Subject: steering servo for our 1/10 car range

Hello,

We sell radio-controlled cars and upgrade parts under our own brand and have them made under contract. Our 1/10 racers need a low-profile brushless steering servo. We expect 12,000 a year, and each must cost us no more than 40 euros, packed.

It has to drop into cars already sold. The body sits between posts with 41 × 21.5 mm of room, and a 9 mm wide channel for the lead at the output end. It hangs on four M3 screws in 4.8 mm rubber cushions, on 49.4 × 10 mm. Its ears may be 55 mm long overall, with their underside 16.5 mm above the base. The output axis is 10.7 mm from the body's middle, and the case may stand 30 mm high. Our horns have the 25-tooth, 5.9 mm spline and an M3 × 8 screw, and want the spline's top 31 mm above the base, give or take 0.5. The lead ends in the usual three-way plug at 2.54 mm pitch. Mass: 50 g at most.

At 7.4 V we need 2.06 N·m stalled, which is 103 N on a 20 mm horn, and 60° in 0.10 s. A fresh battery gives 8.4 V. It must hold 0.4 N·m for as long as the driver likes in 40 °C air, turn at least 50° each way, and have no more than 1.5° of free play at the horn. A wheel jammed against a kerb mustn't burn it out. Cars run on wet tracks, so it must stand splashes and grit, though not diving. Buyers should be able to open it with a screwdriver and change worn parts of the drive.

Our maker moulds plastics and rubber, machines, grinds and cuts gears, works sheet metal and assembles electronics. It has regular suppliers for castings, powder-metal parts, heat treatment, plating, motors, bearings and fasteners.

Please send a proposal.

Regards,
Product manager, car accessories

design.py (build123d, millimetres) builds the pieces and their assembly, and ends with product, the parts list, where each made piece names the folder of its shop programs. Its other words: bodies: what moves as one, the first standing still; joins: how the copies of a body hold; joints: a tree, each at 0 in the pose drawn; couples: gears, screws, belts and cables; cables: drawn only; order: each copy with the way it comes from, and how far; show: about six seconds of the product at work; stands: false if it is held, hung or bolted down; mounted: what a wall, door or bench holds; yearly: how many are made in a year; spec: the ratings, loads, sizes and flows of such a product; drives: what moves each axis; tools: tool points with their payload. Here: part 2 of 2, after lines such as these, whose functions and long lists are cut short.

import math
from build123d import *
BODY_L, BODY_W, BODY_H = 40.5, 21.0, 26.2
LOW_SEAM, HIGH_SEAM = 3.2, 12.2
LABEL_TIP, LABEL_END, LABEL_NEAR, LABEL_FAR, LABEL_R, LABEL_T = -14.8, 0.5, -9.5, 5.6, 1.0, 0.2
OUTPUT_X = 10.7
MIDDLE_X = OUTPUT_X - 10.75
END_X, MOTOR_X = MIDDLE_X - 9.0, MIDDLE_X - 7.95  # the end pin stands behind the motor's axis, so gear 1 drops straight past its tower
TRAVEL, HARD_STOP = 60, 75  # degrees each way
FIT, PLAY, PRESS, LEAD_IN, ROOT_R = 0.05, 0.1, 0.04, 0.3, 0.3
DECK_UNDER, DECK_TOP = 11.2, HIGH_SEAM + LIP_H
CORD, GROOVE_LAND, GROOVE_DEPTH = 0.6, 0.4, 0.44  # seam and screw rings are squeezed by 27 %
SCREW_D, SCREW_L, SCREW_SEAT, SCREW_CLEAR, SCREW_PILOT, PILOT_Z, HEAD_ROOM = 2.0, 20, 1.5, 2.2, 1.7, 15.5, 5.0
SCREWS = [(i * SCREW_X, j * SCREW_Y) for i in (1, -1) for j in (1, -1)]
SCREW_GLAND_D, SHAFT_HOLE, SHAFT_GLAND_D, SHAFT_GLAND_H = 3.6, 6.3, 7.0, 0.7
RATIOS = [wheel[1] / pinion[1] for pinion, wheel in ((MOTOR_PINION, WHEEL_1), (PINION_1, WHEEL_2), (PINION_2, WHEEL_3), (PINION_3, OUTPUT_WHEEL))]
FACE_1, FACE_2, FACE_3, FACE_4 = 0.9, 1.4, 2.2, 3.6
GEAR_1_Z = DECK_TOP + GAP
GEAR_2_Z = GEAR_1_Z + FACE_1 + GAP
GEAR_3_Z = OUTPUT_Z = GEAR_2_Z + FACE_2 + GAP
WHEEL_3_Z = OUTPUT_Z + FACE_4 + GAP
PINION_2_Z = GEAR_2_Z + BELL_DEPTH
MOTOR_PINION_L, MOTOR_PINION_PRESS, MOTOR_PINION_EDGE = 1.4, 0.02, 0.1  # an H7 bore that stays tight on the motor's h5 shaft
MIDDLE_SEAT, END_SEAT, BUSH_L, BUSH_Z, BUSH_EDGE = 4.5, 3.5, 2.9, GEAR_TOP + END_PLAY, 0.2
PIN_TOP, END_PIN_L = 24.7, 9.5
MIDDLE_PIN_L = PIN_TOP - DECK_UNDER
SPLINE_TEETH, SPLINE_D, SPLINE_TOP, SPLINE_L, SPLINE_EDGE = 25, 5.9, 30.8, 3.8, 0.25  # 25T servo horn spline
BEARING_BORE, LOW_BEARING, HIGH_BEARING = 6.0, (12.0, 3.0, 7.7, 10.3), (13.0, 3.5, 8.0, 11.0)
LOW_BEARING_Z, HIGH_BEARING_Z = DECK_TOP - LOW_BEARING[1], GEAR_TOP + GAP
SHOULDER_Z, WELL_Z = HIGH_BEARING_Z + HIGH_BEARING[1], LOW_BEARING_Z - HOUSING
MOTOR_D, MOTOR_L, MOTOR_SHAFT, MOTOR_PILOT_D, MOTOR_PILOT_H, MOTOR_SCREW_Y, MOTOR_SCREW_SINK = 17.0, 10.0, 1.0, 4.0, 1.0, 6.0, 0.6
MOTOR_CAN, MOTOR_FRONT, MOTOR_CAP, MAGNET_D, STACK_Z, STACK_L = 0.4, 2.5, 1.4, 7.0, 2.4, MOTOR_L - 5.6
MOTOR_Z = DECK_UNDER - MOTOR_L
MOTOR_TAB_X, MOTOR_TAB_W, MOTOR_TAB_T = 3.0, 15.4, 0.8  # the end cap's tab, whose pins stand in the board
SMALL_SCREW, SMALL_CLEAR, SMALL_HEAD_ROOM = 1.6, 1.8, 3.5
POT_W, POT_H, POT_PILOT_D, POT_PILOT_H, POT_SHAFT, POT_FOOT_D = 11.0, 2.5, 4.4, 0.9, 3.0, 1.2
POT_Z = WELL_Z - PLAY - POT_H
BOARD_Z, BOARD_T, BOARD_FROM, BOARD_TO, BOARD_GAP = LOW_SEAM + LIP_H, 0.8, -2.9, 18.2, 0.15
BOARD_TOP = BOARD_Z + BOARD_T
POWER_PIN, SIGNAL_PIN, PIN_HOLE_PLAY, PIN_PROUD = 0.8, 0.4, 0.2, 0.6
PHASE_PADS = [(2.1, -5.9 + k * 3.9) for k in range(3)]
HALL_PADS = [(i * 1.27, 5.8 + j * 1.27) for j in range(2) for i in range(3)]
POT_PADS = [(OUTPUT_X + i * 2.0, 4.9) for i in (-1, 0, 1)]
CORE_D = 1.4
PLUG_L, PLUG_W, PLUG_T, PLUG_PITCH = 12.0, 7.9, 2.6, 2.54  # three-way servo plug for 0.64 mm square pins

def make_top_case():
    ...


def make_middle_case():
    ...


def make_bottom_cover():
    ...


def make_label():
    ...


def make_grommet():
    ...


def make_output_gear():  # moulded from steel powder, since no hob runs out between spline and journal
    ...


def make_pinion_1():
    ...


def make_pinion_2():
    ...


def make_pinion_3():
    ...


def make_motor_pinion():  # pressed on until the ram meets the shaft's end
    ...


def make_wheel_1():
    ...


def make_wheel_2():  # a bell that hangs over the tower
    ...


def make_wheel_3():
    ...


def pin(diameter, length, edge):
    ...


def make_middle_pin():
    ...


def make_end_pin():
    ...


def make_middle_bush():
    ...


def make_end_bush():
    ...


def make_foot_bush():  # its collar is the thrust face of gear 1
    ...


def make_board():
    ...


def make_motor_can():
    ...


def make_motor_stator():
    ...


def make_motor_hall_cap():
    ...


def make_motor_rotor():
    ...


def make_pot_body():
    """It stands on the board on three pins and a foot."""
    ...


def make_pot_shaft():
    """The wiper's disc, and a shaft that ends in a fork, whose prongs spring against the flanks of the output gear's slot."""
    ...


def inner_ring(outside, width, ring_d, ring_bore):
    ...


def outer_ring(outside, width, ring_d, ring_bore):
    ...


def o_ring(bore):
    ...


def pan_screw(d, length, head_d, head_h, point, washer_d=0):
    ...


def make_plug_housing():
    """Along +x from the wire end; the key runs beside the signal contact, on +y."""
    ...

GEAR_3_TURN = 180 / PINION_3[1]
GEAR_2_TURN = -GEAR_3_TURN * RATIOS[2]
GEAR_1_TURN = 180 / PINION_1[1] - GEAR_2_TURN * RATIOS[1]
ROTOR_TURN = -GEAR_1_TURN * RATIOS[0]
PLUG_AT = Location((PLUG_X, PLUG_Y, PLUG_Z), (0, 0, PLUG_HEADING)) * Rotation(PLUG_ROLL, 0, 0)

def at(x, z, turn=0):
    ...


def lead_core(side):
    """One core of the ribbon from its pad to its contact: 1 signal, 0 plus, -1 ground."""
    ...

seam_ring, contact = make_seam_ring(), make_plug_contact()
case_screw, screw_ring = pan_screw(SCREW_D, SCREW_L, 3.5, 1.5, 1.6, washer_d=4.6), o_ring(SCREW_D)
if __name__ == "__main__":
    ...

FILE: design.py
    motor_screw = pan_screw(SMALL_SCREW, 3, 3.2, 1.3, 0.2)
    tab_z, leg_z = MOTOR_Z + MOTOR_CAP - MOTOR_TAB_T, BOARD_Z - PIN_PROUD
    phase_pin, hall_pin = (pin(across, BOARD_TOP + PIN_PROUD - tab_z, PLAY) for across in (POWER_PIN, SIGNAL_PIN))
    pot_pin = pin(SIGNAL_PIN, POT_Z + POT_H / 2 - leg_z, PLAY)
    assembly = Compound(children=[
        Location() * make_middle_case(),  # Middle case-1
        Location() * make_top_case(),  # Top case-1
        Location() * make_bottom_cover(),  # Bottom cover-1
        at(0, BODY_H - LABEL_T) * make_label(),  # Label-1
        Location() * make_grommet(),  # Grommet-1
        at(OUTPUT_X, OUTPUT_Z) * make_output_gear(),  # Output gear-1
        at(MIDDLE_X, GEAR_3_Z, GEAR_3_TURN) * make_pinion_3(),  # Third pinion-1
        at(MIDDLE_X, WHEEL_3_Z, GEAR_3_TURN) * make_wheel_3(),  # Third gear wheel-1
        at(END_X, PINION_2_Z, GEAR_2_TURN) * make_pinion_2(),  # Second pinion-1
        at(END_X, GEAR_2_Z, GEAR_2_TURN) * make_wheel_2(),  # Second gear wheel-1
        at(MIDDLE_X, GEAR_1_Z, GEAR_1_TURN) * make_pinion_1(),  # First pinion-1
        at(MIDDLE_X, GEAR_1_Z, GEAR_1_TURN) * make_wheel_1(),  # First gear wheel-1
        at(MOTOR_X, GEAR_1_Z + FACE_1 - MOTOR_PINION_L, ROTOR_TURN) * make_motor_pinion(),  # Motor pinion-1
        at(MIDDLE_X, PIN_TOP - MIDDLE_PIN_L) * make_middle_pin(),  # Middle pin-1
        at(END_X, PIN_TOP - END_PIN_L) * make_end_pin(),  # End pin-1
        at(MIDDLE_X, DECK_UNDER) * make_foot_bush(),  # Foot bush-1
        at(MIDDLE_X, BUSH_Z) * make_middle_bush(),  # Middle bush-1
        at(END_X, BUSH_Z) * make_end_bush(),  # End bush-1
        at(OUTPUT_X, LOW_BEARING_Z) * inner_ring(*LOW_BEARING),  # Lower bearing inner ring-1
        at(OUTPUT_X, LOW_BEARING_Z) * outer_ring(*LOW_BEARING),  # Lower bearing outer ring-1
        at(OUTPUT_X, HIGH_BEARING_Z) * inner_ring(*HIGH_BEARING),  # Upper bearing inner ring-1
        at(OUTPUT_X, HIGH_BEARING_Z) * outer_ring(*HIGH_BEARING),  # Upper bearing outer ring-1
        at(MOTOR_X, MOTOR_Z) * make_motor_can(),  # Motor can-1
        at(MOTOR_X, MOTOR_Z) * make_motor_stator(),  # Motor stator-1
        at(MOTOR_X, MOTOR_Z) * make_motor_hall_cap(),  # Motor Hall cap-1
        at(MOTOR_X, MOTOR_Z) * make_motor_rotor(),  # Motor rotor-1
        *[Location((x, y, tab_z)) * phase_pin for x, y in PHASE_PADS],  # Motor phase pin
        *[Location((x, y, tab_z)) * hall_pin for x, y in HALL_PADS],  # Motor sensor pin
        *[Location((MOTOR_X, y, DECK_TOP - MOTOR_SCREW_SINK)) * motor_screw for y in (MOTOR_SCREW_Y, -MOTOR_SCREW_Y)],  # Motor screw
        at(OUTPUT_X, POT_Z) * make_pot_body(),  # Potentiometer-1
        at(OUTPUT_X, POT_Z) * make_pot_shaft(),  # Potentiometer shaft-1
        *[Location((x, y, leg_z)) * pot_pin for x, y in POT_PADS],  # Potentiometer pin
        at(0, BOARD_Z) * make_board(),  # Control board-1
        *[at(0, z - GROOVE_DEPTH + CORD / 2) * seam_ring for z in (LOW_SEAM, HIGH_SEAM)],  # Seam O-ring
        at(OUTPUT_X, SHOULDER_Z + SHAFT_GLAND_H - CORD / 2) * o_ring(BEARING_BORE),  # Shaft O-ring-1
        *[Location((x, y, SCREW_SEAT + GROOVE_DEPTH - CORD / 2)) * screw_ring for x, y in SCREWS],  # Screw O-ring
        *[Location((x, y, SCREW_SEAT), (180, 0, 0)) * case_screw for x, y in SCREWS],  # Case screw
        PLUG_AT * make_plug_housing(),  # Plug-1
        *[PLUG_AT * Pos(0, side * PLUG_PITCH, 0) * contact for side in (1, 0, -1)],  # Plug contact
    ])

MOTOR = "brushless motor 17 x 10 with Hall sensors, thermistor and solder pins, 7.4 V, 26000 rpm, 13.5 mNm and 5.1 A stalled"
POT = "servo potentiometer 5 kOhm, 11 mm, 220 degrees, with split shaft and solder pins"
LOW_BALLS, HIGH_BALLS = "ball bearing MR126 6x12x3", "ball bearing 618/6 6x13x3.5"
PLUG = "servo plug, three-way, keyed, 2.54 mm, with crimp contacts"
RESIN = {"material": "PBT-GF30", "finish": "#3f444b plastic"}
GEAR_STEEL = {"material": "case-hardening steel 16MnCr5", "finish": "steel"}
PIN_STEEL = {"material": "bearing steel 100Cr6", "finish": "steel"}
BRASS = {"material": "brass C360", "finish": "brass"}
TERMINAL = {"material": "brass C260", "finish": "brass"}
ABOVE, BELOW = [0, 0, 1], [0, 0, -1]


def hinge(name, x, z):
    return {"name": name, "type": "hinge", "on": "frame", "moves": name, "at": [x, 0, z], "axis": ABOVE}


def put(copies, way, travel):
    return {"put": copies, "from": way, "travel": travel}


def copies(name, count):
    return [f"{name}-{k + 1}" for k in range(count)]


MOTOR_PINS, POT_PINS = copies("Motor phase pin", len(PHASE_PADS)) + copies("Motor sensor pin", len(HALL_PADS)), copies("Potentiometer pin", len(POT_PADS))

product = {
    "name": "Low-profile brushless RC servo",
    "yearly": 12000,
    "pieces": {
        "Top case": {"folder": "top_case", **RESIN},
        "Middle case": {"folder": "middle_case", **RESIN},
        "Bottom cover": {"folder": "bottom_cover", **RESIN},
        "Label": {"folder": "label", "material": "PET", "finish": "black plastic"},
        "Grommet": {"folder": "grommet", "material": "rubber NBR", "finish": "black rubber"},
        "Output gear": {"folder": "output_gear", **GEAR_STEEL, "finish": "nickel"},
        "Third pinion": {"folder": "pinion_3", **GEAR_STEEL},
        "Third gear wheel": {"folder": "wheel_3", **GEAR_STEEL},
        "Second pinion": {"folder": "pinion_2", **GEAR_STEEL},
        "Second gear wheel": {"folder": "wheel_2", **GEAR_STEEL},
        "First pinion": {"folder": "pinion_1", **GEAR_STEEL},
        "First gear wheel": {"folder": "wheel_1", "material": "alloy steel 42CrMo4", "finish": "steel"},
        "Motor pinion": {"folder": "motor_pinion", "material": "phosphor bronze", "finish": "phosphor bronze"},
        "Middle pin": {"folder": "middle_pin", **PIN_STEEL},
        "End pin": {"folder": "end_pin", **PIN_STEEL},
        "Foot bush": {"folder": "foot_bush", **BRASS},
        "Middle bush": {"folder": "middle_bush", **BRASS},
        "End bush": {"folder": "end_bush", **BRASS},
        "Control board": {"folder": "board", "material": "FR4", "finish": "green plastic"},
        "Lower bearing inner ring": {"bought": LOW_BALLS, **PIN_STEEL, "grams": 0.4},
        "Lower bearing outer ring": {"bought": LOW_BALLS, **PIN_STEEL, "grams": 0.85},
        "Upper bearing inner ring": {"bought": HIGH_BALLS, **PIN_STEEL, "grams": 0.55},
        "Upper bearing outer ring": {"bought": HIGH_BALLS, **PIN_STEEL, "grams": 1.3},
        "Motor can": {"bought": MOTOR, "material": "steel", "finish": "zinc steel", "grams": 4.1,
                      "threads": [{"male": False, "d": SMALL_SCREW, "pitch": 0.35, "from": [0, y, MOTOR_L], "to": [0, y, MOTOR_L - MOTOR_FRONT]} for y in (MOTOR_SCREW_Y, -MOTOR_SCREW_Y)]},
        "Motor stator": {"bought": MOTOR, "material": "copper", "finish": "copper", "grams": 5.6},
        "Motor Hall cap": {"bought": MOTOR, "material": "PBT-GF30", "finish": "black plastic", "grams": 0.7},
        "Motor rotor": {"bought": MOTOR, "material": "steel", "finish": "steel", "grams": 1.4},
        "Motor phase pin": {"bought": MOTOR, **TERMINAL},
        "Motor sensor pin": {"bought": MOTOR, **TERMINAL},
        "Potentiometer": {"bought": POT, "material": "PBT-GF30", "finish": "black plastic", "grams": 0.4},
        "Potentiometer shaft": {"bought": POT, "material": "acetal (POM)", "finish": "black plastic", "grams": 0.1},
        "Potentiometer pin": {"bought": POT, **TERMINAL},
        "Motor screw": {"bought": "ISO7045 M1.6x3"},  # fitted with thread locker
        "Case screw": {"bought": "tapping screw 2 x 20, pan washer head 4.6", "material": "steel", "finish": "zinc steel", "grams": 0.5,
                       "threads": [{"male": True, "d": SCREW_D, "pitch": -0.9, "from": [0, 0, 0], "to": [0, 0, -SCREW_L]}]},
        "Seam O-ring": {"bought": "O-ring 35 x 0.6 NBR, 50 Shore A", "material": "rubber NBR", "finish": "black rubber", "grams": 0.04},
        "Shaft O-ring": {"bought": "ORING 6x0.6", "material": "rubber NBR"},
        "Screw O-ring": {"bought": "ORING 2x0.6", "material": "rubber NBR"},
        "Plug": {"bought": PLUG, "material": "PA6", "finish": "black plastic", "grams": 0.25},
        "Plug contact": {"bought": PLUG, "material": "phosphor bronze", "finish": "brass", "grams": 0.08},
    },
    "bodies": {
        "frame": ["Middle case-1"],
        "output": ["Output gear-1", "Lower bearing inner ring-1", "Upper bearing inner ring-1", "Potentiometer shaft-1"],
        "gear 3": ["Third pinion-1", "Third gear wheel-1"],
        "gear 2": ["Second pinion-1", "Second gear wheel-1"],
        "gear 1": ["First pinion-1", "First gear wheel-1"],
        "rotor": ["Motor rotor-1", "Motor pinion-1"],
    },
    "joins": [
        ["Motor pinion-1", "Motor rotor-1", "press"],
        ["First pinion-1", "First gear wheel-1", "press"],
        ["Second pinion-1", "Second gear wheel-1", "press"],
        ["Third pinion-1", "Third gear wheel-1", "press"],
        ["Potentiometer shaft-1", "Output gear-1", "press"],
        ["Lower bearing outer ring-1", "Middle case-1", "press"],
        ["Upper bearing outer ring-1", "Top case-1", "press"],
        ["Middle pin-1", "Foot bush-1", "press"],
        ["Foot bush-1", "Middle case-1", "press"],
        ["Middle bush-1", "Top case-1", "press"],
        ["End bush-1", "Top case-1", "press"],
        *[[name, "Control board-1", "solder"] for name in MOTOR_PINS + POT_PINS],
        ["Label-1", "Top case-1", "glue"],
    ],
    "joints": [
        {**hinge("output", OUTPUT_X, HIGH_BEARING_Z), "range": [-TRAVEL, TRAVEL]},
        hinge("gear 3", MIDDLE_X, WHEEL_3_Z),
        hinge("gear 2", END_X, WHEEL_3_Z),
        hinge("gear 1", MIDDLE_X, GEAR_2_Z),
        hinge("rotor", MOTOR_X, DECK_UNDER),
    ],
    "couples": [
        {"follows": "gear 3", "drive": "output", "ratio": -RATIOS[3], "between": ["Third pinion-1", "Output gear-1"]},
        {"follows": "gear 2", "drive": "gear 3", "ratio": -RATIOS[2], "between": ["Second pinion-1", "Third gear wheel-1"]},
        {"follows": "gear 1", "drive": "gear 2", "ratio": -RATIOS[1], "between": ["First pinion-1", "Second gear wheel-1"]},
        {"follows": "rotor", "drive": "gear 1", "ratio": -RATIOS[0], "between": ["Motor pinion-1", "First gear wheel-1"]},
    ],
    # 13.5 mN m x 229 x 68 % = 2.1 N m stalled (21 kgf cm), with friction 0.17 at teeth and pins; 26000 rpm / 229 = 0.088 s for 60 degrees.
    # Held without end: 0.5 N m / 229 / 2.65 mN m/A = 0.82 A at most, as friction helps to hold. The warm winding's 1.2 W leave the shut case at 44 K/W: 78 C in a room at 25.
    "drives": [{"joint": "output", "by": ["Motor stator-1", "Motor rotor-1"], "rated": 0.5, "peak": 2.06, "speed": 680, "brake": False}],
    "tools": [{"on": "Output gear-1", "at": [OUTPUT_X, 0, SPLINE_TOP], "payload_kg": 10.5}],
    # Rail VBAT: 7.4 V (4.8 to 8.4) from the receiver through the middle core, back through the outer black one; 25 mA at rest, 5.1 A stalled. D1 clamps what the braking motor feeds back.
    # Rail +3V3: regulator U2 on the board, 30 mA, for the controller U1, the current amplifier U3, the Hall sensors and the potentiometer.
    # Motor: three half bridges Q1 to Q6 (15 A and more), its three phase pins soldered in J2. Hall sensors and the winding's thermistor: inputs of U1, six pins in J3.
    # Potentiometer: analogue input of U1, three pins in J4. Command: the grey core, J1.3. No brake, fan or stop button: the bridges open when the pulses cease.
    # Protection: U1 reads the shunt R13 through U3 (0.3 V/A, 11 mA a count) in the middle of each pulse. It must cut a stall back to 0.85 A within 2 s,
    # and lower any current that takes the winding past 100 C. Its program is left out
    "cables": [
        {"d": CORE_D, "finish": "#8d979e plastic", "through": lead_core(1)},
        {"d": CORE_D, "finish": "black plastic", "through": lead_core(0)},
        {"d": CORE_D, "finish": "black plastic", "through": lead_core(-1)},
    ],
    # Motor, board, potentiometer and lead are soldered in a jig, from open faces, and go in as one; the board clocks the motor to its screws.
    # The plug comes crimped on the lead, the potentiometer set to neutral; the gears are greased as they go in
    "order": [
        put(["Middle case-1"], ABOVE, 30),
        put(["Lower bearing inner ring-1", "Lower bearing outer ring-1"], ABOVE, 10),
        {"group": "pin", "steps": [put(["Foot bush-1"], ABOVE, 5), put(["Middle pin-1"], ABOVE, 5)]},
        put(["@pin"], ABOVE, 10),
        put(["End pin-1"], ABOVE, 15),
        {"group": "electrics", "steps": [put(["Motor can-1", "Motor stator-1", "Motor Hall cap-1", "Motor rotor-1", *MOTOR_PINS], ABOVE, 20), put(["Motor pinion-1"], ABOVE, 5),
                                         put(["Control board-1"], ABOVE, 15), put(["Potentiometer-1", "Potentiometer shaft-1", *POT_PINS], ABOVE, 10)]},
        put(["@electrics"], BELOW, 20),
        put(["Grommet-1"], BELOW, 10),
        put(copies("Motor screw", 2), ABOVE, 15),
        {"group": "gear 1", "steps": [put(["First gear wheel-1"], ABOVE, 5), put(["First pinion-1"], ABOVE, 5)]},
        put(["@gear 1"], ABOVE, 15),
        {"group": "gear 2", "steps": [put(["Second gear wheel-1"], ABOVE, 5), put(["Second pinion-1"], ABOVE, 5)]},
        put(["@gear 2"], ABOVE, 15),
        put(["Output gear-1"], ABOVE, 18),
        {"group": "gear 3", "steps": [put(["Third pinion-1"], ABOVE, 5), put(["Third gear wheel-1"], ABOVE, 5)]},
        put(["@gear 3"], ABOVE, 18),
        put(["Seam O-ring-2"], ABOVE, 20),
        {"group": "top", "steps": [put(["Top case-1"], ABOVE, 5), put(["Middle bush-1", "End bush-1", "Shaft O-ring-1"], BELOW, 15),
                                   put(["Upper bearing inner ring-1", "Upper bearing outer ring-1"], BELOW, 15)]},
        put(["@top"], ABOVE, 22),
        {"group": "bottom", "steps": [put(["Bottom cover-1"], ABOVE, 5), put(["Seam O-ring-1"], ABOVE, 5), put(copies("Screw O-ring", 4), BELOW, 5)]},
        put(["@bottom"], BELOW, 8),
        put(copies("Case screw", 4), BELOW, 25),
        put(["Label-1"], ABOVE, 8),
        put(["Plug-1", *copies("Plug contact", 3)], ABOVE, 10),
    ],
    "show": [{"move": {"output": TRAVEL}, "seconds": 1.2}, {"move": {"output": -TRAVEL}, "seconds": 2}, {"move": {"output": TRAVEL / 3}, "seconds": 1.2},
             {"move": {"output": -TRAVEL / 3}, "seconds": 0.8}, {"move": {"output": 0}, "seconds": 0.8}],
    "stands": False,
    "mounted": ["Top case-1"],
    "spec": {"grams": 49, "size": [None, None, SPLINE_TOP], "volts": 7.4, "mates": [["Output gear-1", "M3"]],
             "loads": [{"joint": "output", "newton_metres": 2.06}, {"on": "Output gear-1", "newtons": 103, "way": [0, 1, 0], "at": [OUTPUT_X, 0, SPLINE_TOP - SPLINE_L / 2]}]},
}
